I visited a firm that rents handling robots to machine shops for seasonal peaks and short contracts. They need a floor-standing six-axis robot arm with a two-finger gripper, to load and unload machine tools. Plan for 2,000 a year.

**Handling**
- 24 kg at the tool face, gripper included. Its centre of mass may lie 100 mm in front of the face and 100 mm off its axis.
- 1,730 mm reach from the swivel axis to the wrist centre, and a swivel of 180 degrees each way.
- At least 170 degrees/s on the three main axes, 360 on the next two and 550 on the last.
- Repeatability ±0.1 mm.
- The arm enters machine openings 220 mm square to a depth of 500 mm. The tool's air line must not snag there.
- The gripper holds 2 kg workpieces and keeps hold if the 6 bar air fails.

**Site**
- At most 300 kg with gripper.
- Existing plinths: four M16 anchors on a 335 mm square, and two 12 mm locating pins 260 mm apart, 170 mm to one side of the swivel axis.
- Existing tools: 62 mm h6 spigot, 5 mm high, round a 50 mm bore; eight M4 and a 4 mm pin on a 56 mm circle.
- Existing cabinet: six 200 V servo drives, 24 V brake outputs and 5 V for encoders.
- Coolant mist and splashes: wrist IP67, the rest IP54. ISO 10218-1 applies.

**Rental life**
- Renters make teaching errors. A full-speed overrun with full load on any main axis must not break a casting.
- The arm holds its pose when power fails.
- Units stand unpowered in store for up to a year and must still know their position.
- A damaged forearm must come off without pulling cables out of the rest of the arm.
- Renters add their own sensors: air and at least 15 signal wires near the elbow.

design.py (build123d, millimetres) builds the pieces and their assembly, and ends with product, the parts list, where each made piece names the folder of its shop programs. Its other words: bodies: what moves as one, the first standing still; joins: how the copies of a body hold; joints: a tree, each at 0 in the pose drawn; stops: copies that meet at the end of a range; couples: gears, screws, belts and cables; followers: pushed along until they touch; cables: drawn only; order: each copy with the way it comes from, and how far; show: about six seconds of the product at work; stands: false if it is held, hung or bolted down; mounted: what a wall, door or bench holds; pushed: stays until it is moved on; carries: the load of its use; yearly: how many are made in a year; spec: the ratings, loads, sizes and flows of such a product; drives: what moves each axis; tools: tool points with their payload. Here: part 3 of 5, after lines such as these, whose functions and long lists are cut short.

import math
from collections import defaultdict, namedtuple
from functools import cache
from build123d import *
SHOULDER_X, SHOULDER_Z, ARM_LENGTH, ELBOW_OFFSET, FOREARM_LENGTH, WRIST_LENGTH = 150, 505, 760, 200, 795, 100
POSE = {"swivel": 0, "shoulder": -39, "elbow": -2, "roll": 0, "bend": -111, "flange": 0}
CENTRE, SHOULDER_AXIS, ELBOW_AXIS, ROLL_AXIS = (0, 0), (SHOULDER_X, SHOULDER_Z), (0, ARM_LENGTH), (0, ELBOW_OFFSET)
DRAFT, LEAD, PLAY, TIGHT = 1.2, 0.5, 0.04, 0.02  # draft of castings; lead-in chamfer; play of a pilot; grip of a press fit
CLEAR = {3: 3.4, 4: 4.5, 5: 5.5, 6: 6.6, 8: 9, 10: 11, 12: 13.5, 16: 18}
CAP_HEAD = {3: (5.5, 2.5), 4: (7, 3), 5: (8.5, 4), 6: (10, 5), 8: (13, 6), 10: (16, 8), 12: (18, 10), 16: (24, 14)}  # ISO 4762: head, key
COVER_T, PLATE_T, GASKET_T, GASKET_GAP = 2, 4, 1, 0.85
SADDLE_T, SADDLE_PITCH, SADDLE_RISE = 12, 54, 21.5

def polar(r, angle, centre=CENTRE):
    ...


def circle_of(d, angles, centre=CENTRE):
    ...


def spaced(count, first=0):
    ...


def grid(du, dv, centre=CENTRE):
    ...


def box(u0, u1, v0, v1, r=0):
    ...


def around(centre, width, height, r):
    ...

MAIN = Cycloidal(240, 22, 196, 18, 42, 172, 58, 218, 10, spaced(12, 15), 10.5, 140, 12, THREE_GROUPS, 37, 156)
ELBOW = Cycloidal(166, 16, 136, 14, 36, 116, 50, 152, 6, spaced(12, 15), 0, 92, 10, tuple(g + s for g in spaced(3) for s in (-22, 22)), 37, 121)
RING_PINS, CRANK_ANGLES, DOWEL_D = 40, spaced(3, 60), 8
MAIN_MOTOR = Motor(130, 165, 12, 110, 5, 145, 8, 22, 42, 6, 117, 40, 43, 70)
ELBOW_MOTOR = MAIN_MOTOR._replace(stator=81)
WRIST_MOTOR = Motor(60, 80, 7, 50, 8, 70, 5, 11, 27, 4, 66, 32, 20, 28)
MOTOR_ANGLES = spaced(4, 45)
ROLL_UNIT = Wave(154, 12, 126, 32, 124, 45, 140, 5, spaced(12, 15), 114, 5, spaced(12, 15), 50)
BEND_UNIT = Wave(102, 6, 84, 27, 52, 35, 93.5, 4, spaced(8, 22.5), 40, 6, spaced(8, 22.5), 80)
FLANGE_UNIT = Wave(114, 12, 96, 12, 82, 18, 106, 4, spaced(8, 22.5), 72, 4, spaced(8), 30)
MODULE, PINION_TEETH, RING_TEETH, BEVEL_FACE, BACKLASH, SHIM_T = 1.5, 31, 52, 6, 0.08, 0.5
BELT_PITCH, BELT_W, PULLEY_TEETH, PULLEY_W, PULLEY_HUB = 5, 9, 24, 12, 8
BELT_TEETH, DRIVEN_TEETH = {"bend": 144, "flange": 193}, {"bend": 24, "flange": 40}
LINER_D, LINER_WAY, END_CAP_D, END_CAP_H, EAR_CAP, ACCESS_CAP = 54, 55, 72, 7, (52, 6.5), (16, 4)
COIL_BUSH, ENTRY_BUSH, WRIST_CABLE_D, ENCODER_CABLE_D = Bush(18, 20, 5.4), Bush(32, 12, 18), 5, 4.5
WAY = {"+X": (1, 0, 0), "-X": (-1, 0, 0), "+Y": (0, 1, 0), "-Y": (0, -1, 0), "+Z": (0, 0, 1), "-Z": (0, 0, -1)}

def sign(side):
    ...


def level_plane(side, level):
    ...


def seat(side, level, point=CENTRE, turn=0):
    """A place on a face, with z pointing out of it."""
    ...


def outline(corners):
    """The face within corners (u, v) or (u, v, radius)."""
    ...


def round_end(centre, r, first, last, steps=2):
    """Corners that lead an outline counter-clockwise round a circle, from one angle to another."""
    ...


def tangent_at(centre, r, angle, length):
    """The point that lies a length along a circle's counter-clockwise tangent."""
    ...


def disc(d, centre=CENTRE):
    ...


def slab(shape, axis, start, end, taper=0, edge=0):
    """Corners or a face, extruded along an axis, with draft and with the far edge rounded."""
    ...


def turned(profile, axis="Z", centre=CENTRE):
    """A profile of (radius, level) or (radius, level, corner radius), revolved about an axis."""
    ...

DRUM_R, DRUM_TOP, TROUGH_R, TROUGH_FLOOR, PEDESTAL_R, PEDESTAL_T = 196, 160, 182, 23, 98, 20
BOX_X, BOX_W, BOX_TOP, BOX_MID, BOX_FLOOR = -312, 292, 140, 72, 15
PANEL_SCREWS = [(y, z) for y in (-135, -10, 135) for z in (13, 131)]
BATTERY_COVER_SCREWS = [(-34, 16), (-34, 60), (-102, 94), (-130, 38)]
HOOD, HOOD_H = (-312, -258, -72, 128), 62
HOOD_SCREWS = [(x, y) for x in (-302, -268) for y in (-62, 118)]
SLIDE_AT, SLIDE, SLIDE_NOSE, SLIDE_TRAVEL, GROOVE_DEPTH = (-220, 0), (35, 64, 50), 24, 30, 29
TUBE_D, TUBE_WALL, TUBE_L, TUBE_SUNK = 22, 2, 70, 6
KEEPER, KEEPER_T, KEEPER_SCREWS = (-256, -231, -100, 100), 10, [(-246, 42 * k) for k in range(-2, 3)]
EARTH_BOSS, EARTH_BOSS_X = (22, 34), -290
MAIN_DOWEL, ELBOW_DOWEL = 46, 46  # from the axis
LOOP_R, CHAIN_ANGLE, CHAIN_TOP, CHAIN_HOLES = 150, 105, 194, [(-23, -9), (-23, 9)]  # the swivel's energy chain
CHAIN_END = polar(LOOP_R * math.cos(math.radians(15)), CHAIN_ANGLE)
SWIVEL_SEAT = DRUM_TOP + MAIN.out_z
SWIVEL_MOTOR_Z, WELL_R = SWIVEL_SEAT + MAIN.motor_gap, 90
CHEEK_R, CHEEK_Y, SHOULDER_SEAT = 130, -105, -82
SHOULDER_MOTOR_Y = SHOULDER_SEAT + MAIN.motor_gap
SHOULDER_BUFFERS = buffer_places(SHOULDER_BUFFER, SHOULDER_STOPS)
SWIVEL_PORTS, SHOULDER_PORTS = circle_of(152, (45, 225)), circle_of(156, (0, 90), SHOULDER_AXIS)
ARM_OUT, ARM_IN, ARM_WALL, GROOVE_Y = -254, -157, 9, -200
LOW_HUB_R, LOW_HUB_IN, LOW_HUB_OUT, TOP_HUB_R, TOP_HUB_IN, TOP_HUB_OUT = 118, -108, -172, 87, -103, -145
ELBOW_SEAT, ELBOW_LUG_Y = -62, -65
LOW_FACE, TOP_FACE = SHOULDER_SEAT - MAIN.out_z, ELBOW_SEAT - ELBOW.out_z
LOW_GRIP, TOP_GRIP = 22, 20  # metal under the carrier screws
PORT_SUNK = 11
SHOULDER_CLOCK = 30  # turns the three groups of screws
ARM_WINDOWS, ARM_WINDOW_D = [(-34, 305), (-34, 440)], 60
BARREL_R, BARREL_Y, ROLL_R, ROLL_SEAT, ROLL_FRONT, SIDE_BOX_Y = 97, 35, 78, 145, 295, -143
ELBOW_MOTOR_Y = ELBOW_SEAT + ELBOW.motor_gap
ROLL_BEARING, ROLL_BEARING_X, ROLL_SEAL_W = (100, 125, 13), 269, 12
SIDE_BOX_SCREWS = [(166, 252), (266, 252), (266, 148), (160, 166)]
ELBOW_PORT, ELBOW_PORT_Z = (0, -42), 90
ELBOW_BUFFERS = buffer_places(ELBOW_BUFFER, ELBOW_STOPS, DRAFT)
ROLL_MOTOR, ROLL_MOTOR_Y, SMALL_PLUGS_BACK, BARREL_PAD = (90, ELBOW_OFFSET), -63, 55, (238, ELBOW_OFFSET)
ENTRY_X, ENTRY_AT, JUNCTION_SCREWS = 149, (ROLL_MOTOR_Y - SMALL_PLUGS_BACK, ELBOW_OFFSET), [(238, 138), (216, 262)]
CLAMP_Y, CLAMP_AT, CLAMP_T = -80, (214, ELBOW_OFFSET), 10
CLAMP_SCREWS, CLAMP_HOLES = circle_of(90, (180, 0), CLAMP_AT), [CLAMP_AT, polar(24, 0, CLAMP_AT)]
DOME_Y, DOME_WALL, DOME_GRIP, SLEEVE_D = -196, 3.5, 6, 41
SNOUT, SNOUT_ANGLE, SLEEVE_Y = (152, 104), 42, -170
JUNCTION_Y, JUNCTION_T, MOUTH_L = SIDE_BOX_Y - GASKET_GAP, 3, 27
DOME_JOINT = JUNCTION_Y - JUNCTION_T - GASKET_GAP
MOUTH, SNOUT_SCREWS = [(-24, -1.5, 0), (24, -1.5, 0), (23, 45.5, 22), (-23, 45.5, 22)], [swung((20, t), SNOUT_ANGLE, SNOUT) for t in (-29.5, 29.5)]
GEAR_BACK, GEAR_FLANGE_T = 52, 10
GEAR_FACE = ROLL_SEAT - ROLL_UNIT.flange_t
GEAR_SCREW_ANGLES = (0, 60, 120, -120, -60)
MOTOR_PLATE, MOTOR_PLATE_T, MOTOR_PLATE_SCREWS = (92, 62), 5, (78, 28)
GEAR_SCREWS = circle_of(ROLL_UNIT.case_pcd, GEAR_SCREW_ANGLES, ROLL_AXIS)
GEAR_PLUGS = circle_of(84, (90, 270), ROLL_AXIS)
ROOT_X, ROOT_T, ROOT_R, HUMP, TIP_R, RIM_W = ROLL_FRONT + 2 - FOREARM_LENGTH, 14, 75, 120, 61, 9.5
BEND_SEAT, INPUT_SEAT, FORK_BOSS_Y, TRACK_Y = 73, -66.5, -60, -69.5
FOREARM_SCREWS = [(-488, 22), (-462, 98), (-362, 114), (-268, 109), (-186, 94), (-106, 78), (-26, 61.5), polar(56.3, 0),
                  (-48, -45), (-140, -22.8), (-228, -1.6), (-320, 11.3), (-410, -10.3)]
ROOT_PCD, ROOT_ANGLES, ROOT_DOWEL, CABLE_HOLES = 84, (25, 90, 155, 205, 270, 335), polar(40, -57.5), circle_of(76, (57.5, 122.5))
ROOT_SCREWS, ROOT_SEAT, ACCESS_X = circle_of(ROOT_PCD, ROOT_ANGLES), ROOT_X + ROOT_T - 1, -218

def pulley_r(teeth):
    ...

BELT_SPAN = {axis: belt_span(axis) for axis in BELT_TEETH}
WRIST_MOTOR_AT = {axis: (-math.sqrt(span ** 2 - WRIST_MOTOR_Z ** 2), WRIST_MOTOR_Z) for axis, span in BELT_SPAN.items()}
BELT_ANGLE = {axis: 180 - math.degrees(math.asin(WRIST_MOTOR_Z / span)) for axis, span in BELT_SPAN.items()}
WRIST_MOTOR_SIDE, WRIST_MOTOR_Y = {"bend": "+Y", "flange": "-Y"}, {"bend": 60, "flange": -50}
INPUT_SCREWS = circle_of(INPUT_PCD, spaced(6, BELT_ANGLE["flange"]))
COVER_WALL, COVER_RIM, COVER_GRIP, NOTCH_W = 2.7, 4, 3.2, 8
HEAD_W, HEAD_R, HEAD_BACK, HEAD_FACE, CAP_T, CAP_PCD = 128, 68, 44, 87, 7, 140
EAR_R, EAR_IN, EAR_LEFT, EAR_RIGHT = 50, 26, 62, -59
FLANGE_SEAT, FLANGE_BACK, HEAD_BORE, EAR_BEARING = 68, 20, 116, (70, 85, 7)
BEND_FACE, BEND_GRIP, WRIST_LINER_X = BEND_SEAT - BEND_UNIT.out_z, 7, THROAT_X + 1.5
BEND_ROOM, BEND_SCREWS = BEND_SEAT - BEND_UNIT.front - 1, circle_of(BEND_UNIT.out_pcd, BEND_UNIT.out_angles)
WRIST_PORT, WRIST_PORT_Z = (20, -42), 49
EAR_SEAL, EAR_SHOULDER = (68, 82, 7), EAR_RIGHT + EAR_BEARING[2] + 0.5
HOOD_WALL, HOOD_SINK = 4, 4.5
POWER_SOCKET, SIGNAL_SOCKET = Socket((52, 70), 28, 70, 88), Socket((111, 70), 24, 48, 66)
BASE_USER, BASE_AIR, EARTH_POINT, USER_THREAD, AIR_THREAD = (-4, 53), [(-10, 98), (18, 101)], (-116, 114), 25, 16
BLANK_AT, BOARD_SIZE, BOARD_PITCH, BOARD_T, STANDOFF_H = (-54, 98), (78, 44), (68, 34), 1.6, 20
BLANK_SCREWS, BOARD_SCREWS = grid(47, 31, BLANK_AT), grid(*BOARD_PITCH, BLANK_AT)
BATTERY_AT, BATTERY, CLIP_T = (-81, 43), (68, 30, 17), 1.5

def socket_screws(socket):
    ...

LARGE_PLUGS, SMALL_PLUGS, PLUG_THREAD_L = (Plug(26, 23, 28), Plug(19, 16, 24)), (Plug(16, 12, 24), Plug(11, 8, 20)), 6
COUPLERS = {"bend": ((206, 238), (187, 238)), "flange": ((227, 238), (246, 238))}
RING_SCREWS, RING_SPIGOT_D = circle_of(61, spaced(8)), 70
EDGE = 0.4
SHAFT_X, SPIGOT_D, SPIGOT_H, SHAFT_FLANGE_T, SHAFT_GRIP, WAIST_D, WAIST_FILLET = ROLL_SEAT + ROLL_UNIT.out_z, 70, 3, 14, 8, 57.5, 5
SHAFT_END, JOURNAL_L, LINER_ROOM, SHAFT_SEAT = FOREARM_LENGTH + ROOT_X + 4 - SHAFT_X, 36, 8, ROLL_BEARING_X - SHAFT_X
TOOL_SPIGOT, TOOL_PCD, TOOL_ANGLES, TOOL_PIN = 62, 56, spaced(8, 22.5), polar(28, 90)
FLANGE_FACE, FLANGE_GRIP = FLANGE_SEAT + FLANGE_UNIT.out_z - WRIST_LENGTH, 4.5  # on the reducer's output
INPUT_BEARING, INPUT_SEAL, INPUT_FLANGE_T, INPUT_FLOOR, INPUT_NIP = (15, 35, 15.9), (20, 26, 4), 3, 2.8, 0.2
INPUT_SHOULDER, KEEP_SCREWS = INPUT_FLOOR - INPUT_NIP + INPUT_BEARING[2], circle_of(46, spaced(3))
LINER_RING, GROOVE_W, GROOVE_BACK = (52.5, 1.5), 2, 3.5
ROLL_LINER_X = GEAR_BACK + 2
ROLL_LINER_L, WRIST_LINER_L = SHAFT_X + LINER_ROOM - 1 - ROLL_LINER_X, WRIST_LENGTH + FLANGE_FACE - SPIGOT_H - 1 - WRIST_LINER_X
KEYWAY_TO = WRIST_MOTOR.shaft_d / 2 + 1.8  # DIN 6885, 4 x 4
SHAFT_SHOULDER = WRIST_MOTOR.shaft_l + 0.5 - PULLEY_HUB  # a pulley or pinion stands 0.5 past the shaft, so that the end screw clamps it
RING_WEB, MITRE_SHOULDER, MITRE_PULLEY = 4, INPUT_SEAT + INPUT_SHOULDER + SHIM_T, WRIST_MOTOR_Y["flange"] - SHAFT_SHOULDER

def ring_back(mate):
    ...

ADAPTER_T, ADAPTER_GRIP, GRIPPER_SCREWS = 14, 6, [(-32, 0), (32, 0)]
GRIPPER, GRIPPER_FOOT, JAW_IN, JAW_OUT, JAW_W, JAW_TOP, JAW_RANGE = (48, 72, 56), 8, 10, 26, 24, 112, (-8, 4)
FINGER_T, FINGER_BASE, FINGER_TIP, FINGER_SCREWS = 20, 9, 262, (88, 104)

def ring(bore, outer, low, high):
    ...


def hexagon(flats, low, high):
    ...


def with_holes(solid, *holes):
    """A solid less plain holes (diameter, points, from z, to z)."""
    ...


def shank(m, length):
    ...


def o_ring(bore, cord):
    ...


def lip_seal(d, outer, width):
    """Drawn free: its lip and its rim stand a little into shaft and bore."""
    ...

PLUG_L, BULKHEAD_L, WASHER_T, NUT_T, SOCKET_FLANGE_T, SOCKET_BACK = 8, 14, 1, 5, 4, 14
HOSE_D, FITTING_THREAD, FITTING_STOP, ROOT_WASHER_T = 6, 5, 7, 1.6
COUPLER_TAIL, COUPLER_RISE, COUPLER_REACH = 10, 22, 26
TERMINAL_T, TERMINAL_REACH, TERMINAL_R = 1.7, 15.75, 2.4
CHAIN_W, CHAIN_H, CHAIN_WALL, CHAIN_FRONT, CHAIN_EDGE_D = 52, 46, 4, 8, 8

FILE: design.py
@cache
def panel_socket(socket):
    """A rectangular bulkhead connector; its flange lies on z = 0."""
    with BuildPart() as part:
        add(slab(around(CENTRE, socket.width + 11, socket.screw_pitch + 12, 14), "Z", 0, SOCKET_FLANGE_T))
        add(slab(around(CENTRE, socket.width + 8, socket.length + 6, 4), "Z", SOCKET_FLANGE_T, 22))
        add(slab(around(CENTRE, socket.width, socket.length, 2), "Z", -SOCKET_BACK, 0))
        add(slab(around(CENTRE, socket.width + 2, socket.length, 2), "Z", 10, 22), mode=Mode.SUBTRACT)
        with Locations((0, 0, 14)), GridLocations(10, 10, 2, socket.length // 11):
            Cylinder(1.2, 8)
    return with_holes(part.part, (CLEAR[4], circle_of(socket.screw_pitch, (90, 270)), 0, SOCKET_FLANGE_T))


@cache
def make_user_socket():
    r = USER_THREAD / 2
    return turned([(0, -BULKHEAD_L), (r, -BULKHEAD_L), (r, 0), (18, 0), (18, 3), (15, 3), (15, 8), (16.5, 8), (16.5, 22, 2), (0, 22)])


@cache
def make_air_port():
    with BuildPart() as port:
        add(hexagon(22, 0, 14))
        add(ring(0, AIR_THREAD, -BULKHEAD_L, 0))
        Hole(HOSE_D / 2)
    return port.part


@cache
def angled_coupler(plug):
    """A bulkhead socket and the angled plug on it are drawn as one"""
    with BuildPart() as coupler:
        add(turned([*shank(plug.thread, COUPLER_TAIL), (plug.d / 2, 0), (plug.d / 2, COUPLER_RISE + plug.d / 2 + 2, 2), (0, COUPLER_RISE + plug.d / 2 + 2)]))
        add(slab(disc(plug.d - 2, (0, COUPLER_RISE)), "X", 0, COUPLER_REACH, 0, 1.5))
    return coupler.part


@cache
def lock_nut(thread):
    return with_holes(hexagon(thread + 5, 0, NUT_T), (thread, [CENTRE], 0, NUT_T))


# ---------------------------------------------------------------- servo motors: z = 0 is the flange face, the shaft points to +z
def large(motor):
    return motor.side > 100


def journal_d(motor):
    return motor.shaft_d + 3


def motor_bearing_size(motor):
    return (journal_d(motor), 52, 15) if large(motor) else (journal_d(motor), 28, 8)


def motor_seal_size(motor):
    """The shaft seal in the pilot keeps the gears' grease out of brake and encoder."""
    return (journal_d(motor), 35, 4) if large(motor) else (journal_d(motor), 24, 7)


def motor_section(motor):
    """A square with its corners cut out for the screws."""
    a, b = motor.side / 2, 0.31 * motor.side
    quarter = [(a, -b, 0.03 * a), (a, b, 0.03 * a), (b, b, 0.13 * a)]
    return [(*polar(math.hypot(u, v), math.degrees(math.atan2(v, u)) + turn), r) for turn in spaced(4) for u, v, r in quarter]


def plugs_of(motor):
    return LARGE_PLUGS if large(motor) else SMALL_PLUGS


def plug_seats(motor):
    """Where the power plug and the encoder plug screw into a large motor's terminal box or a small one's stator."""
    if large(motor):
        return [seat("+Z", -motor.stator - 8, (-79, y)) for y in (-12, 15)]
    return [seat("-X", -motor.side / 2, (way * ENTRY_BUSH.pitch / 2, -SMALL_PLUGS_BACK)) for way in (-1, 1)]


def plug_holes(motor):
    return [at * ring(0, plug.thread, -PLUG_THREAD_L - 1, 0) for at, plug in zip(plug_seats(motor), plugs_of(motor))]


@cache
def motor_stator(motor):
    m, (journal, outer, width), (_, seal_d, seal_w) = motor, motor_bearing_size(motor), motor_seal_size(motor)
    with BuildPart() as stator:
        with BuildSketch():
            Rectangle(m.side, m.side)
            Circle(m.corner_d / 2, mode=Mode.INTERSECT)
        extrude(amount=-m.flange_t)
        add(slab(motor_section(m), "Z", -m.flange_t, -m.stator, 0, 0.5))
        add(turned([(0, 0), (m.pilot_d / 2 - PLAY / 2, 0), (m.pilot_d / 2 - PLAY / 2, m.pilot_h, LEAD), (0, m.pilot_h)]))
        if not large(m):
            add(plug_holes(m), mode=Mode.SUBTRACT)
    return with_holes(stator.part, (CLEAR[m.m], circle_of(m.pcd, MOTOR_ANGLES), -m.flange_t, 0), (journal + 0.1, [CENTRE], 0, m.pilot_h),
                      (seal_d, [CENTRE], m.pilot_h - seal_w, m.pilot_h), (outer, [CENTRE], -m.stator, 0), (m.rotor_d + 1, [CENTRE], width + 1 - m.stator, -width - 1))


@cache
def motor_bearing(size):
    return ring(size[0] + PLAY, size[1], 0, size[2])


def keyed_end(d, key, start, end):
    """A shaft's end with its key."""
    with BuildPart() as part:
        add(turned([(0, start), (d / 2 - 0.01, start), (d / 2 - 0.01, end - EDGE), (d / 2 - EDGE, end), (0, end)]))
        add(slab(box(d / 2 - 1, d / 2 + 0.38 * key, 0.01 - key / 2, key / 2 - 0.01), "Z", max(start, end - 30), end - 0.5))
    return part.part


END_THREAD = {True: (6, 17), False: (5, 11)}  # of a large and a small shaft: size, depth


@cache
def motor_rotor(motor):
    m, (journal, _, width), (thread, depth) = motor, motor_bearing_size(motor), END_THREAD[large(motor)]
    r, shoulder, brake_z = journal / 2, m.pilot_h + 2 if large(m) else SHAFT_SHOULDER, -m.stator - m.brake / 2
    code_z = -m.stator - m.brake - m.encoder / 2
    with BuildPart() as rotor:
        add(ring(0, journal, brake_z, shoulder))
        add(ring(0, journal + 4, width + 0.05 - m.stator, -width - 0.05))
        add(ring(0, m.rotor_d, width + 3 - m.stator, -width - 3))  # magnets
        add(ring(0, 0.6 * m.side, brake_z - 2, brake_z + 2))  # brake disc
        add(ring(0, r, code_z, brake_z))
        add(ring(0, 0.42 * m.side, code_z - 1, code_z))  # code disc
        add(keyed_end(m.shaft_d, m.key, shoulder, m.shaft_l))
    return with_holes(rotor.part, (thread, [CENTRE], m.shaft_l - depth, m.shaft_l))


@cache
def motor_brake(motor):
    """z = 0 is the back of the stator."""
    m = motor
    with BuildPart() as brake:
        add(slab(motor_section(m), "Z", 0, -m.brake, 0, 0.5))
        if large(m):
            add(slab(box(-27, 27, -m.brake + 2, -8, 3), "X", -60, -93, 0, 0.8))  # terminal box
            add([Pos(0, 0, m.stator) * hole for hole in plug_holes(m)], mode=Mode.SUBTRACT)
    return with_holes(brake.part, (journal_d(m) + 2, [CENTRE], -m.brake, 0), (0.6 * m.side + 2, [CENTRE], -m.brake / 2 - 2.2, -m.brake / 2 + 2.2))


@cache
def motor_encoder(motor):
    """z = 0 is the back of the brake."""
    r, length = 0.39 * motor.side, motor.encoder
    with BuildPart() as encoder:
        add(slab(disc(2 * r), "Z", 0, -0.45 * length, 0, 0.04 * r))
        add(slab([(*p, 0.2 * r) for p in circle_of(1.8 * r, spaced(8, 22.5))], "Z", 0, -length, 2, 0.08 * r))
        add(ring(0, 1.3 * r, 4 - length, 0), mode=Mode.SUBTRACT)
    return encoder.part


@cache
def motor_plug(plug):
    d, thread, length = plug
    return turned([(0, -PLUG_THREAD_L), (thread / 2, -PLUG_THREAD_L), (thread / 2, 0), (d / 2, 0), (d / 2, 0.6 * length), (0.33 * d, length), (0, length)])


# ---------------------------------------------------------------- cycloidal reducers
END_SCREW_Z, INPUT_HUB_D, CARRIER_THREAD, DISC_GAP, WIDE_PLAY = 41, 34, 21, 1, 0.1


def cycloidal_sizes(c):
    """Radius of the body, width of a main bearing, bottom and top of the discs' room, radius to the cranks."""
    width = c.body_d // 16
    return c.body_d / 2, width, width - c.back, c.front - 8 - width, round(0.208 * c.body_d)


@cache
def cycloidal_case(c):
    r, _, low, high, _ = cycloidal_sizes(c)
    pilot, groove = r - WIDE_PLAY / 2, [(r - 1.6, 1.4 * way - c.back / 2) for way in (-1, 1)]
    with BuildPart() as case:
        add(turned([(r - 6, -c.back), (pilot, -c.back, 1), (pilot, groove[0][1]), *groove, (pilot, groove[1][1]),
                    (pilot, 0), (c.flange_d / 2, 0), (c.flange_d / 2, c.flange_t),
                    (r, c.flange_t), (r, c.front, 1), (r - 6, c.front), (r - 6, high), (r - 11, high), (r - 11, low), (r - 6, low)]))
        with Locations((0, 0, (low + high) / 2)), PolarLocations(r - 11, RING_PINS, 4):
            Cylinder(r / 36, high - low - 1)
    screws = circle_of(c.case_pcd, c.case_angles)
    sinks = [(CAP_HEAD[c.case_m][0] + 1.5, screws, c.flange_t - c.sink, c.flange_t)] if c.sink else []
    return with_holes(case.part, (CLEAR[c.case_m], screws, 0, c.flange_t), *sinks)

@cache
def cycloidal_carrier(c):
    r, width, low, high, crank = cycloidal_sizes(c)
    out = (c.out_d - WIDE_PLAY) / 2
    with BuildPart() as carrier:
        add(ring(0, 2 * r - 34, -c.back, low))
        add([Pos(*p) * ring(0, 0.26 * r, low, high) for p in circle_of(1.1 * r, spaced(3))])  # posts through the discs
        add(turned([(0, high), (r - 17, high), (r - 17, high + width), (out, high + width), (out, c.out_z, 1), (0, c.out_z)]))
    cranks = circle_of(2 * crank, CRANK_ANGLES)
    return with_holes(carrier.part, (INPUT_HUB_D + 2, [CENTRE], -c.back, c.out_z), (0.2 * r, cranks, -c.back, c.out_z),
                      (1.36 * crank + 3, cranks, c.out_z - 13, c.out_z),
                      (c.out_m, circle_of(c.out_pcd, c.out_angles), c.out_z - CARRIER_THREAD, c.out_z), (DOWEL_D, [(MAIN_DOWEL, 0)], c.out_z - 10, c.out_z))


@cache
def cycloidal_disc(c):
    r, _, low, high, crank = cycloidal_sizes(c)
    rim = r - 11.3 - r / 36
    with BuildPart() as part:
        with BuildSketch():
            Circle(rim)
            with PolarLocations(rim + r / 60, RING_PINS - 1, 4):
                Circle(r / 24, mode=Mode.SUBTRACT)
        extrude(amount=(high - low - DISC_GAP) / 2)
    return with_holes(part.part, *[(d, points, 0, high - low) for d, points in
                                   ((INPUT_HUB_D + 4, [CENTRE]), (0.2 * r, circle_of(2 * crank, CRANK_ANGLES)), (0.26 * r + 4, circle_of(1.1 * r, spaced(3))))])


@cache
def cycloidal_crank(c):
    r, _, _, _, crank = cycloidal_sizes(c)
    return turned([(0, -c.back), (0.1 * r, -c.back), (0.1 * r, c.out_z - 13), (0.68 * crank, c.out_z - 13), (0.68 * crank, c.out_z - 4), (0, c.out_z - 4)])


@cache
def cycloidal_bearing(c):
    r, width, *_ = cycloidal_sizes(c)
    return ring(2 * r - 34 + PLAY, 2 * r - 12, 0.02, width - 0.02)


def cycloidal_o_ring(c):
    return o_ring(c.body_d - 3.2, 2)


def cycloidal_seal(c):
    return lip_seal(c.out_d, c.body_d - 12, 7)


@cache
def cycloidal_input(c):
    """The input gear, which is keyed to the motor's shaft and drawn onto it by an end screw."""
    pinion, mouth, floor = 0.32 * cycloidal_sizes(c)[4] - 0.1, 9 - c.motor_gap, MAIN_MOTOR.shaft_l - c.motor_gap
    with BuildPart() as gear:
        add(turned([(MAIN_MOTOR.shaft_d / 2, mouth), (INPUT_HUB_D / 2, mouth), (INPUT_HUB_D / 2, floor + 6),
                    (pinion, floor + 10), (pinion, c.out_z - 4), (5.5, c.out_z - 4),
                    (5.5, END_SCREW_Z), (3.3, END_SCREW_Z), (3.3, floor), (MAIN_MOTOR.shaft_d / 2, floor)]))
        add(slab(box(0, MAIN_MOTOR.shaft_d / 2 + 2.8, -MAIN_MOTOR.key / 2, MAIN_MOTOR.key / 2), "Z", mouth, floor), mode=Mode.SUBTRACT)
    return gear.part


# ---------------------------------------------------------------- strain wave units
WAVE_THREAD, ROLL_CASE_GRIP = 10, 6.5
BEND_SHOULDER = BEND_SEAT - WRIST_MOTOR_Y["bend"] - SHAFT_SHOULDER
ROLL_INPUT_END = ROLL_MOTOR[0] - ring_back(PINION_TEETH) + SHIM_T - ROLL_SEAT
FLANGE_INPUT_END = SHIM_T - ring_back(RING_TEETH) - FLANGE_SEAT


def wave_housing(w, rear, nose, spline_r, race_r):
    """Flange, circular spline and the outer race of the output bearing; rear and nose are the profile's two ends."""
    groove = [(race_r, w.front), (race_r, w.front - 2), (race_r + 2, w.front - 4), (race_r, w.front - 6),
              (race_r, w.front - 8.5), (spline_r, w.front - 8.5), (spline_r, 0)]
    body = turned([*rear, (w.flange_d / 2, -w.flange_t), (w.flange_d / 2, 0), ((w.body_d - PLAY) / 2, 0), *nose, *groove, (rear[0][0], 0)])
    return with_holes(body, (CLEAR[w.case_m], circle_of(w.case_pcd, w.case_angles), -w.flange_t, 0))


def wave_output(w, spline_r, race_r, centre, mouth=1):
    """Flexspline, inner race and output flange; centre is the profile's end toward the axis."""
    race, out = race_r - 0.03, (w.out_d - PLAY) / 2
    body = turned([(centre[-1][0], w.front - 8), (spline_r - 1, w.front - 8), (spline_r - 1, mouth), (spline_r - 0.1, mouth),
                   (spline_r - 0.1, w.front - 8), (race, w.front - 8), (race, w.front - 6),
                   (race + 2, w.front - 4), (race, w.front - 2), (race, w.front + 0.5), (out, w.front + 0.5), (out, w.out_z, LEAD), *centre])
    return with_holes(body, (w.out_m, circle_of(w.out_pcd, w.out_angles), w.out_z - WAVE_THREAD, w.out_z))


def wave_input(shoulder, spline_r, width):
    """Wave generator with a keyed shaft for the pulley."""
    end, (thread, depth) = shoulder + 0.5 - PULLEY_HUB, END_THREAD[False]
    with BuildPart() as part:
        add(turned([(0, shoulder), (7.5, shoulder), (7.5, 0.05), (10, 0.05), (10, 1), (spline_r - 1.05, 1), (spline_r - 1.05, width), (10, width), (0, width)]))
        add(Rot(180, 0, 0) * keyed_end(WRIST_MOTOR.shaft_d, WRIST_MOTOR.key, -shoulder, -end))
    return with_holes(part.part, (thread, [CENTRE], end, end + depth))


def hollow_wave_input(end, hub_r, spline_r, mouth, width):
    """Wave generator with a recess for a bevel ring and its shim."""
    floor = end + SPIGOT_H
    body = turned([(LINER_WAY / 2, floor), (RING_SPIGOT_D / 2, floor), (RING_SPIGOT_D / 2, end), (hub_r, end), (hub_r, mouth - 0.95), (hub_r + 1.5, mouth - 0.95),
                   (hub_r + 1.5, mouth), (spline_r - 1.05, mouth), (spline_r - 1.05, mouth + width), (LINER_WAY / 2, mouth + width)])
    return with_holes(body, (3, RING_SCREWS, floor, floor + WAVE_THREAD))


@cache
def make_bend_reducer_housing():
    w, recess = BEND_UNIT, BEND_SHOULDER + 2
    return wave_housing(w, [(7.53, recess), (24, recess), (24, -w.flange_t)], [((w.body_d - PLAY) / 2, w.front, 1)], 32, 35)


@cache
def make_bend_reducer_output():
    return wave_output(BEND_UNIT, 32, 35, [(0, BEND_UNIT.out_z)])


@cache
def make_bend_wave_generator():
    return wave_input(BEND_SHOULDER, 32, 13)


@cache
def make_flange_reducer_housing():
    """Its flange is the outer race of the output bearing."""
    w, body, race_r, spline_r = FLANGE_UNIT, (FLANGE_UNIT.body_d - PLAY) / 2, 44, 41
    housing = turned([(38.03, -FLANGE_BACK), (body, -FLANGE_BACK, 1), (body, 0), (w.flange_d / 2, 0), (w.flange_d / 2, w.front), (race_r, w.front),
                      (race_r, w.front - 2), (race_r + 2, w.front - 4), (race_r, w.front - 6), (race_r, w.front - 8.5), (spline_r, w.front - 8.5),
                      (spline_r, 3 - FLANGE_BACK), (38.03, 3 - FLANGE_BACK)])
    return with_holes(housing, (CLEAR[w.case_m], circle_of(w.case_pcd, w.case_angles), 0, w.flange_t))


@cache
def make_flange_reducer_output():
    face, floor = FLANGE_UNIT.out_z, FLANGE_UNIT.out_z - SPIGOT_H - 0.5
    return wave_output(FLANGE_UNIT, 41, 44, [(TOOL_SPIGOT / 2, face), (TOOL_SPIGOT / 2, floor), (LINER_WAY / 2, floor)], 4 - FLANGE_BACK)


@cache
def make_flange_wave_generator():
    return hollow_wave_input(FLANGE_INPUT_END, 38, 41, 4 - FLANGE_BACK, 12)


@cache
def make_roll_reducer_housing():
    w, pilot = ROLL_UNIT, 55 - PLAY / 2
    housing = wave_housing(w, [(40.03, -w.flange_t - 5), (pilot, -w.flange_t - 5, LEAD), (pilot, -w.flange_t)], [((w.body_d - PLAY) / 2, w.front, 1)], 51, 55)
    return with_holes(housing, (9.5, circle_of(w.case_pcd, w.case_angles), -w.flange_t, -ROLL_CASE_GRIP),
                      (5, circle_of(w.case_pcd, GEAR_SCREW_ANGLES), -w.flange_t, 0))


@cache
def make_roll_reducer_output():
    face = ROLL_UNIT.out_z
    return wave_output(ROLL_UNIT, 51, 55, [(SPIGOT_D / 2, face), (SPIGOT_D / 2, face - SPIGOT_H - 0.5), (LINER_WAY / 2, face - SPIGOT_H - 0.5)])


@cache
def make_roll_wave_generator():
    return hollow_wave_input(ROLL_INPUT_END, 40, 51, 1, 15)


# ---------------------------------------------------------------- belts and pulleys, HTD 5M
BELT_LAND, BELT_BACK, BELT_TOOTH = 0.572, 1.168, [(-1.4, 0), (-0.8, 1.8), (0.8, 1.8), (1.4, 0)]


@cache
def pulley(teeth, boss=0):
    r = pulley_r(teeth)
    with BuildPart() as part:
        with BuildSketch():
            Circle(r - BELT_LAND)
            with PolarLocations(r - BELT_LAND - 0.5, teeth, 180 / teeth):
                Circle(1.65, mode=Mode.SUBTRACT)
        extrude(amount=PULLEY_W)
        add([ring(0, 2 * r + 4, z, z + 1) for z in (0, PULLEY_W - 1)])
        add(ring(0, 20, -boss, 1))
        add(slab(box(0, KEYWAY_TO, -WRIST_MOTOR.key / 2, WRIST_MOTOR.key / 2), "Z", -boss, PULLEY_W), mode=Mode.SUBTRACT)
    return with_holes(part.part, (WRIST_MOTOR.shaft_d, [CENTRE], -boss, PULLEY_HUB), (22, [CENTRE], PULLEY_HUB, PULLEY_W))


@cache
def belt(axis):
    """Round the driven pulley at the origin and the motor's along +x."""
    span, driven, driving = BELT_SPAN[axis], pulley_r(DRIVEN_TEETH[axis]), pulley_r(PULLEY_TEETH)
    leaves, half = math.degrees(math.acos((driven - driving) / span)), BELT_TEETH[axis] * BELT_PITCH / 2
    wrapped = driven * math.radians(180 - leaves)

    def along(s, out):
        if s > half:
            x, y = along(2 * half - s, out)
            return x, -y
        if s < wrapped:
            return polar(driven + out, 180 - math.degrees(s / driven))
        if s > half - driving * math.radians(leaves):
            return polar(driving + out, math.degrees((half - s) / driving), (span, 0))
        return tangent_at(CENTRE, driven + out, leaves, wrapped - s)

    teeth = [along((k + 0.5) * BELT_PITCH + u, -BELT_LAND - depth) for k in range(BELT_TEETH[axis]) for u, depth in BELT_TOOTH]
    back = round_end((span, 0), driving + BELT_BACK, -leaves, leaves) + round_end(CENTRE, driven + BELT_BACK, leaves, 360 - leaves)
    with BuildPart() as part:
        extrude(Face(outline(back).outer_wire(), [Wire.make_polygon(teeth)]), BELT_W, dir=(0, 0, 1), clean=False)
    return part.part


# ---------------------------------------------------------------- parallel gripper, as sold
# The jaws' feet run side by side in crossed roller guides 56 long, which take the long fingers' 28 N m; the rollers are left out
GRIPPER_TOP, JAW_FOOT = ADAPTER_T + GRIPPER[2], (-26, 30)


def jaw_solids(gap, inward=0, outward=0):
    """A jaw's foot and neck, grown by a gap and by their travel."""
    top = GRIPPER_TOP - 5
    return [slab(box(1 - gap, 20 + gap, top - 16 - gap, top + gap), "Y", JAW_FOOT[0] + inward, JAW_FOOT[1] + outward),
            slab(box(-JAW_W / 2 - gap, JAW_W / 2 + gap, top + 0.5 - gap, JAW_TOP), "Y", JAW_IN + inward, JAW_OUT + outward),
            slab(box(1 - gap, JAW_W / 2 + gap, top - 1, top + 1), "Y", JAW_IN + inward, JAW_OUT + outward)]


@cache
def make_gripper_body():
    with BuildPart() as body:
        add(slab(around(CENTRE, *GRIPPER[:2], 4), "Z", ADAPTER_T, GRIPPER_TOP, 0, 1))
        add(slab(around(CENTRE, 76, 30, 8), "Z", ADAPTER_T, ADAPTER_T + GRIPPER_FOOT))
        add([Rot(0, 0, turn) * room for turn in spaced(2) for room in jaw_solids(0.03, *JAW_RANGE)], mode=Mode.SUBTRACT)
    return with_holes(body.part, (CLEAR[6], GRIPPER_SCREWS, ADAPTER_T, ADAPTER_T + GRIPPER_FOOT), (6, [CENTRE], ADAPTER_T, ADAPTER_T + 12))


@cache
def make_gripper_jaw():
    with BuildPart() as jaw:
        add(jaw_solids(0))
        add([seat("+Y", JAW_OUT, (0, z)) * ring(0, 5, -10, 0) for z in FINGER_SCREWS], mode=Mode.SUBTRACT)
    return jaw.part


# ---------------------------------------------------------------- the links in their pose
BASE = Rot(0, 0, -90)
TURRET = BASE * Rot(0, 0, POSE["swivel"])
ARM = TURRET * Pos(SHOULDER_X, 0, SHOULDER_Z) * Rot(0, POSE["shoulder"], 0)
CASING = ARM * Pos(0, 0, ARM_LENGTH) * Rot(0, -POSE["elbow"], 0)
FORE = CASING * Pos(FOREARM_LENGTH, 0, ELBOW_OFFSET) * Rot(POSE["roll"], 0, 0)
WRIST = FORE * Rot(0, -POSE["bend"], 0)
TOOL = WRIST * seat("+X", WRIST_LENGTH, CENTRE, POSE["flange"])
FRAME = {"base": BASE, "turret": TURRET, "arm": ARM, "casing": CASING, "forearm": FORE, "wrist": WRIST,
         "tool": TOOL, "front jaw": TOOL, "rear jaw": TOOL * Rot(0, 0, 180)}
REDUCER_AT = {"swivel": TURRET * seat("-Z", SWIVEL_SEAT), "shoulder": TURRET * seat("-Y", SHOULDER_SEAT, SHOULDER_AXIS),
              "elbow": CASING * seat("-Y", ELBOW_SEAT),
              "roll": CASING * seat("+X", ROLL_SEAT, ROLL_AXIS), "bend": FORE * seat("-Y", BEND_SEAT),
              "flange": WRIST * seat("+X", FLANGE_SEAT)}
MOTOR_AT = {"swivel": TURRET * seat("-Z", SWIVEL_MOTOR_Z, CENTRE, 45), "shoulder": TURRET * seat("-Y", SHOULDER_MOTOR_Y, SHOULDER_AXIS),
            "elbow": CASING * seat("-Y", ELBOW_MOTOR_Y),
            "roll": CASING * seat("+Y", ROLL_MOTOR_Y, ROLL_MOTOR, 180),
            **{axis: FORE * seat(side, WRIST_MOTOR_Y[axis], WRIST_MOTOR_AT[axis]) for axis, side in WRIST_MOTOR_SIDE.items()}}
MOTOR_OF = {"swivel": MAIN_MOTOR, "shoulder": MAIN_MOTOR, "elbow": ELBOW_MOTOR, "roll": WRIST_MOTOR, "bend": WRIST_MOTOR, "flange": WRIST_MOTOR}
MOTOR_LINK = {"swivel": "turret", "shoulder": "turret", "elbow": "casing", "roll": "casing", "bend": "forearm", "flange": "forearm"}
SIZE_NAME = {MAIN_MOTOR: "Main", ELBOW_MOTOR: "Elbow", WRIST_MOTOR: "Wrist", MAIN: "Main", ELBOW: "Elbow"}
MITRE_AT = FORE * seat("+Y", 0, CENTRE, -BELT_ANGLE["flange"])
PANEL_IN = BOX_X - GASKET_GAP
PANEL_OUT, BOARD_X = PANEL_IN - PLATE_T, PANEL_IN + STANDOFF_H
BATTERY_X = PANEL_OUT - GASKET_GAP
PLATE_EARTH, BASE_EARTH = BASE * seat("+X", PANEL_IN, EARTH_POINT, -90), BASE * seat("-X", EARTH_BOSS_X, EARTH_BOSS, 180)

# ---------------------------------------------------------------- where each copy goes, in the order of assembly
PLACES, BODIES, JOINS = defaultdict(list), defaultdict(list), []


def fit(piece, body, *places, pressed_in=None):
    """Places copies of a piece on a body, and gives their names."""
    copies = [f"{piece}-{len(PLACES[piece]) + k + 1}" for k in range(len(places))]
    PLACES[piece] += places
    BODIES[body] += copies
    JOINS.extend([copy, pressed_in, "press"] for copy in copies if pressed_in)
    return copies


def heading(frame, side="+Z", length=1):
    return [round(v, 6) for v in ((frame * Pos(WAY[side])).position - frame.position) * length]


def up(z):
    return Pos(0, 0, z)


def on(link, side, level, points=(CENTRE,)):
    return [FRAME[link] * seat(side, level, p) for p in points]


def put(frame, side, travel, copies):
    return {"put": copies, "from": heading(frame, side), "travel": travel}


def first(piece, link, place=None):
    return {"put": fit(piece, link, place or FRAME[link])}


def inserted(piece, body, places, travel=30, side="+Z", pressed_in=None):
    return put(places[0], side, travel, fit(piece, body, *places, pressed_in=pressed_in))


def screws(m, length, link, side, level, points, frame=None, kind="Cap"):
    return inserted(f"{kind} screw M{m}x{length}", link, [(frame or FRAME[link]) * seat(side, level, p) for p in points], length + 2)


def laid(piece, link, side, level, thickness, at=CENTRE):
    """A flat piece, laid on a face."""
    plane = level_plane(side, level if side in ("+X", "-Y", "+Z") else level + sign(side) * thickness)
    return put(FRAME[link], side, 20, fit(piece, link, FRAME[link] * plane.location * Pos(*at)))


def aside(name, frame, side, travel, *steps):
    """A group that is built on the bench and then put in."""
    return [{"group": name, "steps": list(steps)}, put(frame, side, travel, ["@" + name])]


def bearing(name, inner, outer, place):
    """Both rings of a bearing; each is given as (body, the copy that it is pressed to)."""
    return fit(f"{name} inner ring", inner[0], place, pressed_in=inner[1]) + fit(f"{name} outer ring", outer[0], place, pressed_in=outer[1])


def servo(axis, link, rotor_turn=0):
    m, at = MOTOR_OF[axis], MOTOR_AT[axis]
    name = SIZE_NAME[m] + " motor"
    return (fit(f"{name} stator", link, at) + fit(f"{name} rotor", f"{axis} rotor", at * Rot(0, 0, rotor_turn))
            + fit(f"{name} bearing", link, at * up(-motor_bearing_size(m)[2]), at * up(-m.stator))
            + fit(f"{name} seal", link, at * up(m.pilot_h - motor_seal_size(m)[2]))
            + fit(f"{name} brake", link, at * up(-m.stator)) + fit(f"{name} encoder", link, at * up(-m.stator - m.brake)))


def plugs(axis, link):
    m = MOTOR_OF[axis]
    return put(MOTOR_AT[axis] * plug_seats(m)[0], "+Z", PLUG_THREAD_L + 1,
               [fit(f"{'Large' if large(m) else 'Small'} {kind} plug", link, MOTOR_AT[axis] * at)[0] for kind, at in zip(("motor", "encoder"), plug_seats(m))])


def cycloidal_drive(axis, c, link, driven, carrier_at):
    """The reducer goes into its link from one side; the motor, with the input gear on its shaft, goes in and comes out from the other."""
    name, at, m, (_, _, low, high, crank) = SIZE_NAME[c] + " reducer", REDUCER_AT[axis], MOTOR_OF[axis], cycloidal_sizes(c)
    unit = (fit(f"{name} case", link, at) + fit(f"{name} bearing", link, at * up(-c.back), at * up(high))
            + fit(f"{name} seal", link, at * up(c.front - 7.5)) + fit(f"{name} O-ring", link, at * up(-c.back / 2))
            + fit(f"{name} carrier", driven, carrier_at) + fit(f"{name} disc", driven, carrier_at * up(low), carrier_at * up((low + high + DISC_GAP) / 2))
            + fit(f"{name} crank", driven, *[carrier_at * Pos(*p) for p in circle_of(2 * crank, CRANK_ANGLES)]))
    return [put(at, "+Z", 80, unit),
            screws(c.case_m, 25 if c.sink else 30, link, "+Z", c.flange_t - c.sink, circle_of(c.case_pcd, c.case_angles), at),
            {"group": f"{axis} motor", "steps": [{"put": servo(axis, link)}, plugs(axis, link),
                                                 inserted(f"{name} input gear", f"{axis} rotor", [MOTOR_AT[axis] * up(c.motor_gap)], 40),
                                                 screws(6, 50, f"{axis} rotor", "+Z", END_SCREW_Z, [CENTRE], at)]},
            {"put": [f"@{axis} motor"], "path": [heading(at, "-Z", c.out_z + c.back),
                                                 heading(MOTOR_AT[axis], "-X" if axis == "swivel" else "-Z", 38), heading(at, "-Z", 380)]},
            screws(m.m, 25, link, "-Z", -m.flange_t, circle_of(m.pcd, MOTOR_ANGLES), MOTOR_AT[axis])]  # beside the cheek, with a bit 300 long


def washer_screws(body, at, points=(CENTRE,)):
    return [inserted("Washer", body, [at * Pos(*p) for p in points]), screws(5, 10, body, "+Z", WASHER_T, points, at, "Button")]


def keyed_wheel(piece, body, at):
    """A pulley or pinion, clamped on its keyed shaft by a washer and an end screw."""
    apex = -ROLL_MOTOR_Y - SHAFT_SHOULDER if piece == "Roll pinion" else 0
    return [inserted(piece, body, [at * up(apex)]), *washer_screws(body, at * up(PULLEY_HUB))]


def in_mesh(ring_at, mate_at, mate):
    """A bevel ring's place, turned so that its gaps meet its mate's teeth."""
    def toward(gear_at, other_at):
        point = (gear_at.inverse() * other_at * up(-1)).position
        return math.degrees(math.atan2(point.Y, point.X))

    return ring_at * Rot(0, 0, toward(ring_at, mate_at) + (toward(mate_at, ring_at) * mate - 180) / RING_TEETH)


def shimmed_ring(piece, body, at, mate):
    back = ring_back(mate)
    return [inserted("Mesh shim", body, [at * up(back - SPIGOT_H - SHIM_T)]), inserted(piece, body, [at]), screws(3, 12, body, "+Z", back + RING_WEB, RING_SCREWS, at)]


def small_motor(axis, link, wheel, rotor_turn, plate_turn, side):
    """A small motor gets its plate and its wheel on the bench, and goes in from one side of its flange."""
    m, at = WRIST_MOTOR, MOTOR_AT[axis]
    plate_at = at * Rot(0, 0, plate_turn)
    return [*aside(f"{axis} motor", at, side, 160,
                   {"put": servo(axis, link, rotor_turn)},
                   inserted("Motor plate", link, [plate_at]),
                   screws(m.m, 12, link, "-Z", -m.flange_t, circle_of(m.pcd, MOTOR_ANGLES), at),
                   *keyed_wheel(wheel, f"{axis} rotor", at * Rot(0, 0, rotor_turn) * up(SHAFT_SHOULDER))),
            screws(4, 12, link, side, MOTOR_PLATE_T if side == "+Z" else 0, grid(*MOTOR_PLATE_SCREWS), plate_at)]


def input_pulley_at(axis):
    side = WRIST_MOTOR_SIDE[axis]
    return FORE * seat(side, WRIST_MOTOR_Y[axis], CENTRE, -sign(side) * BELT_ANGLE[axis]) * up(SHAFT_SHOULDER)


def belt_drive(axis, wheel, body):
    turn = -sign(WRIST_MOTOR_SIDE[axis]) * BELT_ANGLE[axis] + BELT_TEETH[axis] % 2 * 180 / PULLEY_TEETH
    return [*keyed_wheel(wheel, body, input_pulley_at(axis)),
            *small_motor(axis, "forearm", "Pulley", turn, 0, "+Z"),
            {"put": plugs(axis, "forearm")["put"], "path": [heading(FORE, "-X", 60 if axis == "bend" else PLUG_THREAD_L + 1), heading(MOTOR_AT[axis], "-Z", 100)]},
            # The endless belt is walked over the pulleys' rims while the motor plate is slack, and then tensioned
            {"put": fit(f"{axis.title()} belt", "forearm", input_pulley_at(axis) * up((PULLEY_W - BELT_W) / 2)), "in_place": "wound"}]


def bulkheads(link, side, outside, socket_at, air_at):
    """The user's socket and air ports, each with a nut behind the plate."""
    socket, ports, behind = on(link, side, outside, [socket_at]), on(link, side, outside, air_at), seat("-Z", -PLATE_T)
    return [inserted("User socket", link, socket), inserted("Socket nut", link, [at * behind for at in socket]),
            inserted("Air port", link, ports), inserted("Air port nut", link, [at * behind for at in ports])]


def saddle(link, place):
    return inserted("Harness saddle", link, [FRAME[link] * place * Rot(90, 0, 0) * up(-SADDLE_T / 2)], 160, "+Y")


def saddled_cover(piece, link, level, centre, angle):
    """A cover with the saddle that holds the harness on its inner side."""
    return aside(piece.lower(), FRAME[link], "-Y", 70,
                 laid(piece, link, "-Y", level, COVER_T),
                 saddle(link, seat("+Y", level, centre, 90 - angle)),
                 screws(5, 10, link, "-Y", level - COVER_T, circle_of(SADDLE_PITCH, (angle - 90, angle + 90), centre)))


def buffers(piece, link, places):
    return [inserted(piece, link, [FRAME[link] * at], 24) for at in places]


def chain_end(link, side, level):
    at = FRAME[link] * seat(side, level, CHAIN_END, sign(side) * (CHAIN_ANGLE - 90))
    return [inserted("Chain end link", link, [at], 160), screws(5, 12, link, "+Z", CHAIN_WALL, CHAIN_HOLES, at, "Button")]


def base_steps():
    slide_at = BASE * seat("+Z", BOX_TOP - GROOVE_DEPTH, SLIDE_AT)
    return [first("Base", "base"),
            *chain_end("base", "+Z", TROUGH_FLOOR),
            *aside("stop slide", BASE, "+Z", 60,
                   first("Stop slide", "stop slide", slide_at),
                   *[inserted("Crush tube", "stop slide", [slide_at * seat(side, sign(side) * (SLIDE[1] / 2 - TUBE_SUNK), (0, GROOVE_DEPTH / 2))])
                     for side in ("+Y", "-Y")]),
            laid("Stop keeper", "base", "+Z", BOX_TOP, KEEPER_T),
            screws(8, 25, "base", "+Z", BOX_TOP + KEEPER_T, KEEPER_SCREWS),
            inserted("Stop hood", "base", [BASE]),
            screws(6, 70, "base", "+Z", BOX_TOP + HOOD_H - HOOD_SINK, HOOD_SCREWS),
            inserted("End cap", "base", on("base", "+Z", DRUM_TOP - END_CAP_H - 2), pressed_in="Base-1"),
            inserted("Dowel", "base", on("base", "+Z", DRUM_TOP - DOWEL_SUNK, [(MAIN_DOWEL, 0)]), pressed_in="Base-1")]


def swivel_steps():
    return [*aside("turret", BASE, "+Z", 120,
                   first("Turret", "turret"),
                   inserted("Grease plug", "turret", on("turret", "+Z", SWIVEL_MOTOR_Z, SWIVEL_PORTS)),
                   *cycloidal_drive("swivel", MAIN, "turret", "base", BASE * seat("-Z", SWIVEL_SEAT)),
                   *chain_end("turret", "-Z", CHAIN_TOP)),
            screws(MAIN.out_m, 40, "base", "-Z", DRUM_TOP - PEDESTAL_T, circle_of(MAIN.out_pcd, MAIN.out_angles))]


def shoulder_steps():
    carrier_at = ARM * seat("-Y", SHOULDER_SEAT, CENTRE, SHOULDER_CLOCK)
    return [inserted("Grease plug", "turret", on("turret", "+Y", SHOULDER_MOTOR_Y, SHOULDER_PORTS)),
            *cycloidal_drive("shoulder", MAIN, "turret", "arm", carrier_at),
            *buffers("Shoulder buffer", "turret", SHOULDER_BUFFERS),
            *aside("lower arm", ARM, "-Y", 200,
                   first("Lower arm", "arm"),
                   inserted("Window cap", "arm", on("arm", "-Y", ARM_IN, ARM_WINDOWS), side="-Z", pressed_in="Lower arm-1"),
                   inserted("Dowel", "arm", on("arm", "+Y", LOW_FACE - DOWEL_SUNK, [polar(MAIN_DOWEL, SHOULDER_CLOCK)])
                            + on("arm", "+Y", TOP_FACE - DOWEL_SUNK, [(ELBOW_DOWEL, ARM_LENGTH)]), pressed_in="Lower arm-1"),
                   inserted("Grease plug", "arm", on("arm", "-Y", LOW_HUB_OUT + PORT_SUNK) + on("arm", "-Y", TOP_HUB_OUT + PORT_SUNK, [ELBOW_AXIS]))),
            screws(MAIN.out_m, 40, "arm", "+Z", MAIN.out_z + LOW_GRIP, circle_of(MAIN.out_pcd, MAIN.out_angles), carrier_at)]


def roll_steps():
    w, at, shaft_at = ROLL_UNIT, REDUCER_AT["roll"], FORE * seat("+X", SHAFT_X - FOREARM_LENGTH)
    ring_at = in_mesh(CASING * seat("-X", ROLL_MOTOR[0], ROLL_AXIS), MOTOR_AT["roll"] * up(-ROLL_MOTOR_Y), PINION_TEETH)
    liner_at = CASING * seat("+X", ROLL_LINER_X, ROLL_AXIS)
    return [*aside("roll reducer", CASING, "-X", 200,
                   {"put": fit("Roll reducer housing", "casing", at) + fit("Roll reducer output", "forearm", shaft_at * up(-w.out_z))
                    + fit("Roll wave generator", "roll input", ring_at * seat("-Z", ROLL_MOTOR[0] - ROLL_SEAT))},
                   inserted("Roll shaft", "forearm", [shaft_at]),
                   screws(w.out_m, 16, "forearm", "+Z", SHAFT_GRIP, circle_of(w.out_pcd, w.out_angles), shaft_at),
                   *shimmed_ring("Roll bevel ring", "roll input", ring_at, PINION_TEETH)),
            screws(w.case_m, 16, "casing", "-Z", -ROLL_CASE_GRIP, circle_of(w.case_pcd, w.case_angles), at),
            # The bearing is drawn up to its shoulder by the shaft's own threads, so that no force passes through the reducer.
            put(CASING, "+X", 40, bearing("Roll bearing", ("forearm", "Roll shaft-1"), ("casing", None), CASING * seat("+X", ROLL_BEARING_X, ROLL_AXIS))),
            inserted("Roll seal", "casing", on("casing", "-X", ROLL_FRONT, [ROLL_AXIS]), side="-Z", pressed_in="Elbow housing-1"),
            *aside("gear housing", CASING, "-X", 120,
                   first("Gear housing", "casing"),
                   inserted("Roll liner", "casing", [liner_at], 90, pressed_in="Gear housing-1"),
                   inserted("Liner O-ring", "casing", [liner_at * up(ROLL_LINER_L - GROOVE_BACK)]),
                   inserted("Grease plug", "casing", on("casing", "-X", GEAR_BACK + 1, GEAR_PLUGS))),
            screws(5, 20, "casing", "-X", GEAR_FACE - GEAR_FLANGE_T, GEAR_SCREWS),
            *small_motor("roll", "casing", "Roll pinion", 0, 90, "-Z"),
            plugs("roll", "casing"),
            laid("Coil clamp", "casing", "-Y", CLAMP_Y, CLAMP_T),
            screws(6, 20, "casing", "-Y", CLAMP_Y - CLAMP_T, CLAMP_SCREWS),
            inserted("Coil bush", "casing", on("casing", "-Y", CLAMP_Y + 5, CLAMP_HOLES), pressed_in="Coil clamp-1"),
            inserted("Entry bush", "casing", on("casing", "+X", ENTRY_X, [ENTRY_AT]), 20, pressed_in="Elbow housing-1"),
            inserted("Coil bush", "forearm", on("forearm", "+X", ROOT_X + 2 - JOURNAL_L, CABLE_HOLES), 45, pressed_in="Roll shaft-1")]


def elbow_steps():
    return [*aside("elbow", ARM, "+Y", 120,
                   first("Elbow housing", "casing"),
                   inserted("Grease plug", "casing", on("casing", "+Z", ELBOW_PORT_Z, [ELBOW_PORT])),
                   *cycloidal_drive("elbow", ELBOW, "casing", "arm", ARM * seat("-Y", ELBOW_SEAT, ELBOW_AXIS)),
                   *buffers("Elbow buffer", "casing", ELBOW_BUFFERS)),
            screws(ELBOW.out_m, 40, "arm", "-Y", TOP_FACE - TOP_GRIP, circle_of(ELBOW.out_pcd, ELBOW.out_angles, ELBOW_AXIS))]


def forearm_steps():
    return [inserted("Dowel", "forearm", on("forearm", "+X", ROOT_X + 4 - DOWEL_SUNK, [ROOT_DOWEL]), pressed_in="Roll shaft-1"),
            inserted("Forearm", "forearm", [FORE], side="+X"),
            inserted("Root washer", "forearm", on("forearm", "+X", ROOT_SEAT, ROOT_SCREWS)),
            screws(8, 25, "forearm", "+X", ROOT_SEAT + ROOT_WASHER_T, ROOT_SCREWS),  # with a bit 300 long
            inserted("Access cap", "forearm", on("forearm", "-X", ACCESS_X, ROOT_SCREWS[1:2]), side="-Z", pressed_in="Forearm-1")]


def wrist_steps():
    w, at, cap_at, liner_at = FLANGE_UNIT, REDUCER_AT["flange"], WRIST * seat("+X", HEAD_FACE), WRIST * seat("+X", WRIST_LINER_X)
    ring_at = in_mesh(WRIST * seat("-X", 0), MITRE_AT, RING_TEETH)
    return aside("wrist", WRIST, "+X", 200,
                 first("Wrist body", "wrist"),
                 *[inserted("Grease plug", "wrist", on("wrist", side, sign(side) * WRIST_PORT_Z, [WRIST_PORT])) for side in ("+Z", "-Z")],
                 inserted("Wrist liner", "wrist", [liner_at], 70, pressed_in="Wrist body-1"),
                 inserted("Liner O-ring", "wrist", [liner_at * up(WRIST_LINER_L - GROOVE_BACK)]),
                 *aside("flange reducer", WRIST, "+X", 60,
                        {"put": fit("Flange reducer housing", "wrist", at) + fit("Flange reducer output", "tool", TOOL * up(FLANGE_SEAT - WRIST_LENGTH))
                         + fit("Flange wave generator", "flange input", ring_at * seat("-Z", -FLANGE_SEAT))},
                        *shimmed_ring("Mitre ring", "flange input", ring_at, RING_TEETH)),
                 screws(w.case_m, 20, "wrist", "+Z", w.flange_t, circle_of(w.case_pcd, w.case_angles), at),
                 *aside("tool flange", TOOL, "+Z", 30,
                        first("Tool flange", "tool"),  # stands on its rear spigot under the press
                        inserted("Tool pin", "tool", on("tool", "+Z", -5.5, [TOOL_PIN]), pressed_in="Tool flange-1")),
                 screws(w.out_m, 12, "tool", "+Z", FLANGE_FACE + FLANGE_GRIP, circle_of(w.out_pcd, w.out_angles)),
                 inserted("Wrist cap", "wrist", [cap_at]),
                 screws(4, 10, "wrist", "+Z", CAP_T / 2, circle_of(CAP_PCD, spaced(4, 45)), cap_at),
                 inserted("Flange seal", "wrist", [cap_at * seat("-Z", CAP_T)], side="-Z", pressed_in="Wrist cap-1"))

def bend_steps():
    w = BEND_UNIT
    return [put(FORE, "+Y", 60, fit("Bend reducer housing", "forearm", REDUCER_AT["bend"]) + fit("Bend reducer output", "wrist", WRIST * seat("-Y", BEND_SEAT))
                + fit("Bend wave generator", "bend input", input_pulley_at("bend") * seat("-Z", BEND_SHOULDER))),
            screws(w.case_m, 12, "forearm", "+Y", BEND_SEAT + w.flange_t, circle_of(w.case_pcd, w.case_angles)),
            screws(w.out_m, 16, "wrist", "-Y", BEND_FACE - BEND_GRIP, BEND_SCREWS),
            *belt_drive("bend", "Pulley", "bend input")]


def flange_steps():
    at = MITRE_AT * up(INPUT_SEAT)
    return [inserted("Ear cap", "wrist", on("wrist", "-Y", -EAR_IN), 60, pressed_in="Wrist body-1"),
            *aside("input housing", FORE, "-Y", 60,
                   first("Input housing", "forearm", at),
                   put(at, "-Z", 30, bearing("Input bearing", ("mitre shaft", "Mitre shaft-1"), ("forearm", "Input housing-1"), at * up(INPUT_FLOOR - INPUT_NIP))),
                   *washer_screws("forearm", at * seat("-Z", INPUT_FLOOR - INPUT_NIP), KEEP_SCREWS),
                   inserted("Input seal", "forearm", [at * up(INPUT_SHOULDER)], pressed_in="Input housing-1"),
                   put(at, "+Z", 30, bearing("Ear bearing", ("forearm", "Input housing-1"), ("wrist", None), FORE * seat("+Y", EAR_RIGHT))),
                   # The ear seal's lip looks outward, against water; the bearing's outer ring pushes its rim into the wrist body.
                   inserted("Ear seal", "wrist", on("wrist", "-Y", EAR_RIGHT + EAR_BEARING[2] + EAR_SEAL[2]), side="-Z", pressed_in="Wrist body-1"),
                   inserted("Mitre shim", "mitre shaft", [at * up(INPUT_SHOULDER)]),
                   inserted("Mitre shaft", "mitre shaft", [MITRE_AT], 50)),
            screws(4, 10, "forearm", "-Y", INPUT_SEAT - INPUT_FLANGE_T, INPUT_SCREWS),
            *belt_drive("flange", "Large pulley", "mitre shaft")]


def connector_steps():
    return [inserted("Ring terminal", "base", [BASE_EARTH]),
            screws(5, 10, "base", "+Z", TERMINAL_T, [CENTRE], BASE_EARTH),
            laid("Panel gasket", "base", "-X", BOX_X + GASKET_SUNK, GASKET_T),
            *aside("connector plate", BASE, "-X", 60,
                   laid("Connector plate", "base", "-X", PANEL_IN, PLATE_T),
                   inserted("Power socket", "base", on("base", "-X", PANEL_OUT, [POWER_SOCKET.at])),
                   inserted("Signal socket", "base", on("base", "-X", PANEL_OUT, [SIGNAL_SOCKET.at])),
                   screws(4, 8, "base", "-X", PANEL_OUT - SOCKET_FLANGE_T, socket_screws(POWER_SOCKET) + socket_screws(SIGNAL_SOCKET)),
                   *bulkheads("base", "-X", PANEL_OUT, BASE_USER, BASE_AIR),
                   screws(5, 12, "base", "-X", PANEL_OUT, [EARTH_POINT]),
                   inserted("Ring terminal", "base", [PLATE_EARTH]),
                   inserted("Earth nut", "base", [PLATE_EARTH * up(TERMINAL_T)]),
                   inserted("Standoff", "base", on("base", "+X", PANEL_IN, BOARD_SCREWS)),
                   screws(3, 8, "base", "-X", PANEL_OUT, BOARD_SCREWS, kind="Button"),
                   laid("Encoder supply board", "base", "+X", BOARD_X, BOARD_T, BLANK_AT),
                   screws(3, 8, "base", "+X", BOARD_X + BOARD_T, BOARD_SCREWS, kind="Button"),
                   laid("Blank plate", "base", "-X", PANEL_OUT, COVER_T),
                   screws(4, 8, "base", "-X", PANEL_OUT - COVER_T, BLANK_SCREWS)),
            screws(5, 12, "base", "-X", PANEL_OUT, PANEL_SCREWS),
            laid("Battery gasket", "base", "-X", PANEL_OUT + GASKET_SUNK, GASKET_T),
            *aside("battery", BASE, "-X", 40,
                   laid("Battery cover", "base", "-X", BATTERY_X, COVER_T),
                   inserted("Battery clip", "base", on("base", "+X", BATTERY_X, [BATTERY_AT])),
                   inserted("Battery", "base", on("base", "+X", BATTERY_X + CLIP_T, [BATTERY_AT]), 60, "+X")),
            screws(4, 8, "base", "-X", BATTERY_X - COVER_T, BATTERY_COVER_SCREWS)]


def forearm_cover_steps(piece, side, face, _):
    return [laid("Forearm gasket", "forearm", side, face - sign(side) * GASKET_SUNK, GASKET_T),
            inserted(piece, "forearm", [FORE], side=side),
            screws(4, 10, "forearm", side, face + sign(side) * (GASKET_GAP + COVER_GRIP), FOREARM_SCREWS)]


def junction_steps():
    outside, couplers = JUNCTION_Y - JUNCTION_T, []
    for kind, points in zip(("Motor", "Encoder"), zip(*COUPLERS.values())):
        couplers += [inserted(f"{kind} coupler", "casing", [CASING * seat("-Y", outside, p, -90) for p in points]),
                     inserted(f"{kind} coupler nut", "casing", on("casing", "+Y", JUNCTION_Y, points))]
    return [laid("Junction gasket", "casing", "-Y", SIDE_BOX_Y + GASKET_SUNK, GASKET_T),
            *aside("junction plate", CASING, "-Y", 40, laid("Junction plate", "casing", "-Y", JUNCTION_Y, JUNCTION_T), *couplers),
            screws(5, 12, "casing", "-Y", outside, JUNCTION_SCREWS, kind="Button"),
            laid("Cable cover gasket", "casing", "-Y", outside + GASKET_SUNK, GASKET_T),
            inserted("Sleeve grommet", "casing", [CASING * seat("-Y", DOME_JOINT, SNOUT, SNOUT_ANGLE)], pressed_in="Cable cover-1"),
            inserted("Cable cover", "casing", [CASING], 60, "-Y"),
            screws(5, 20, "casing", "-Y", DOME_JOINT - DOME_GRIP, SIDE_BOX_SCREWS),
            screws(5, 12, "casing", "+Y", JUNCTION_Y, SNOUT_SCREWS)]
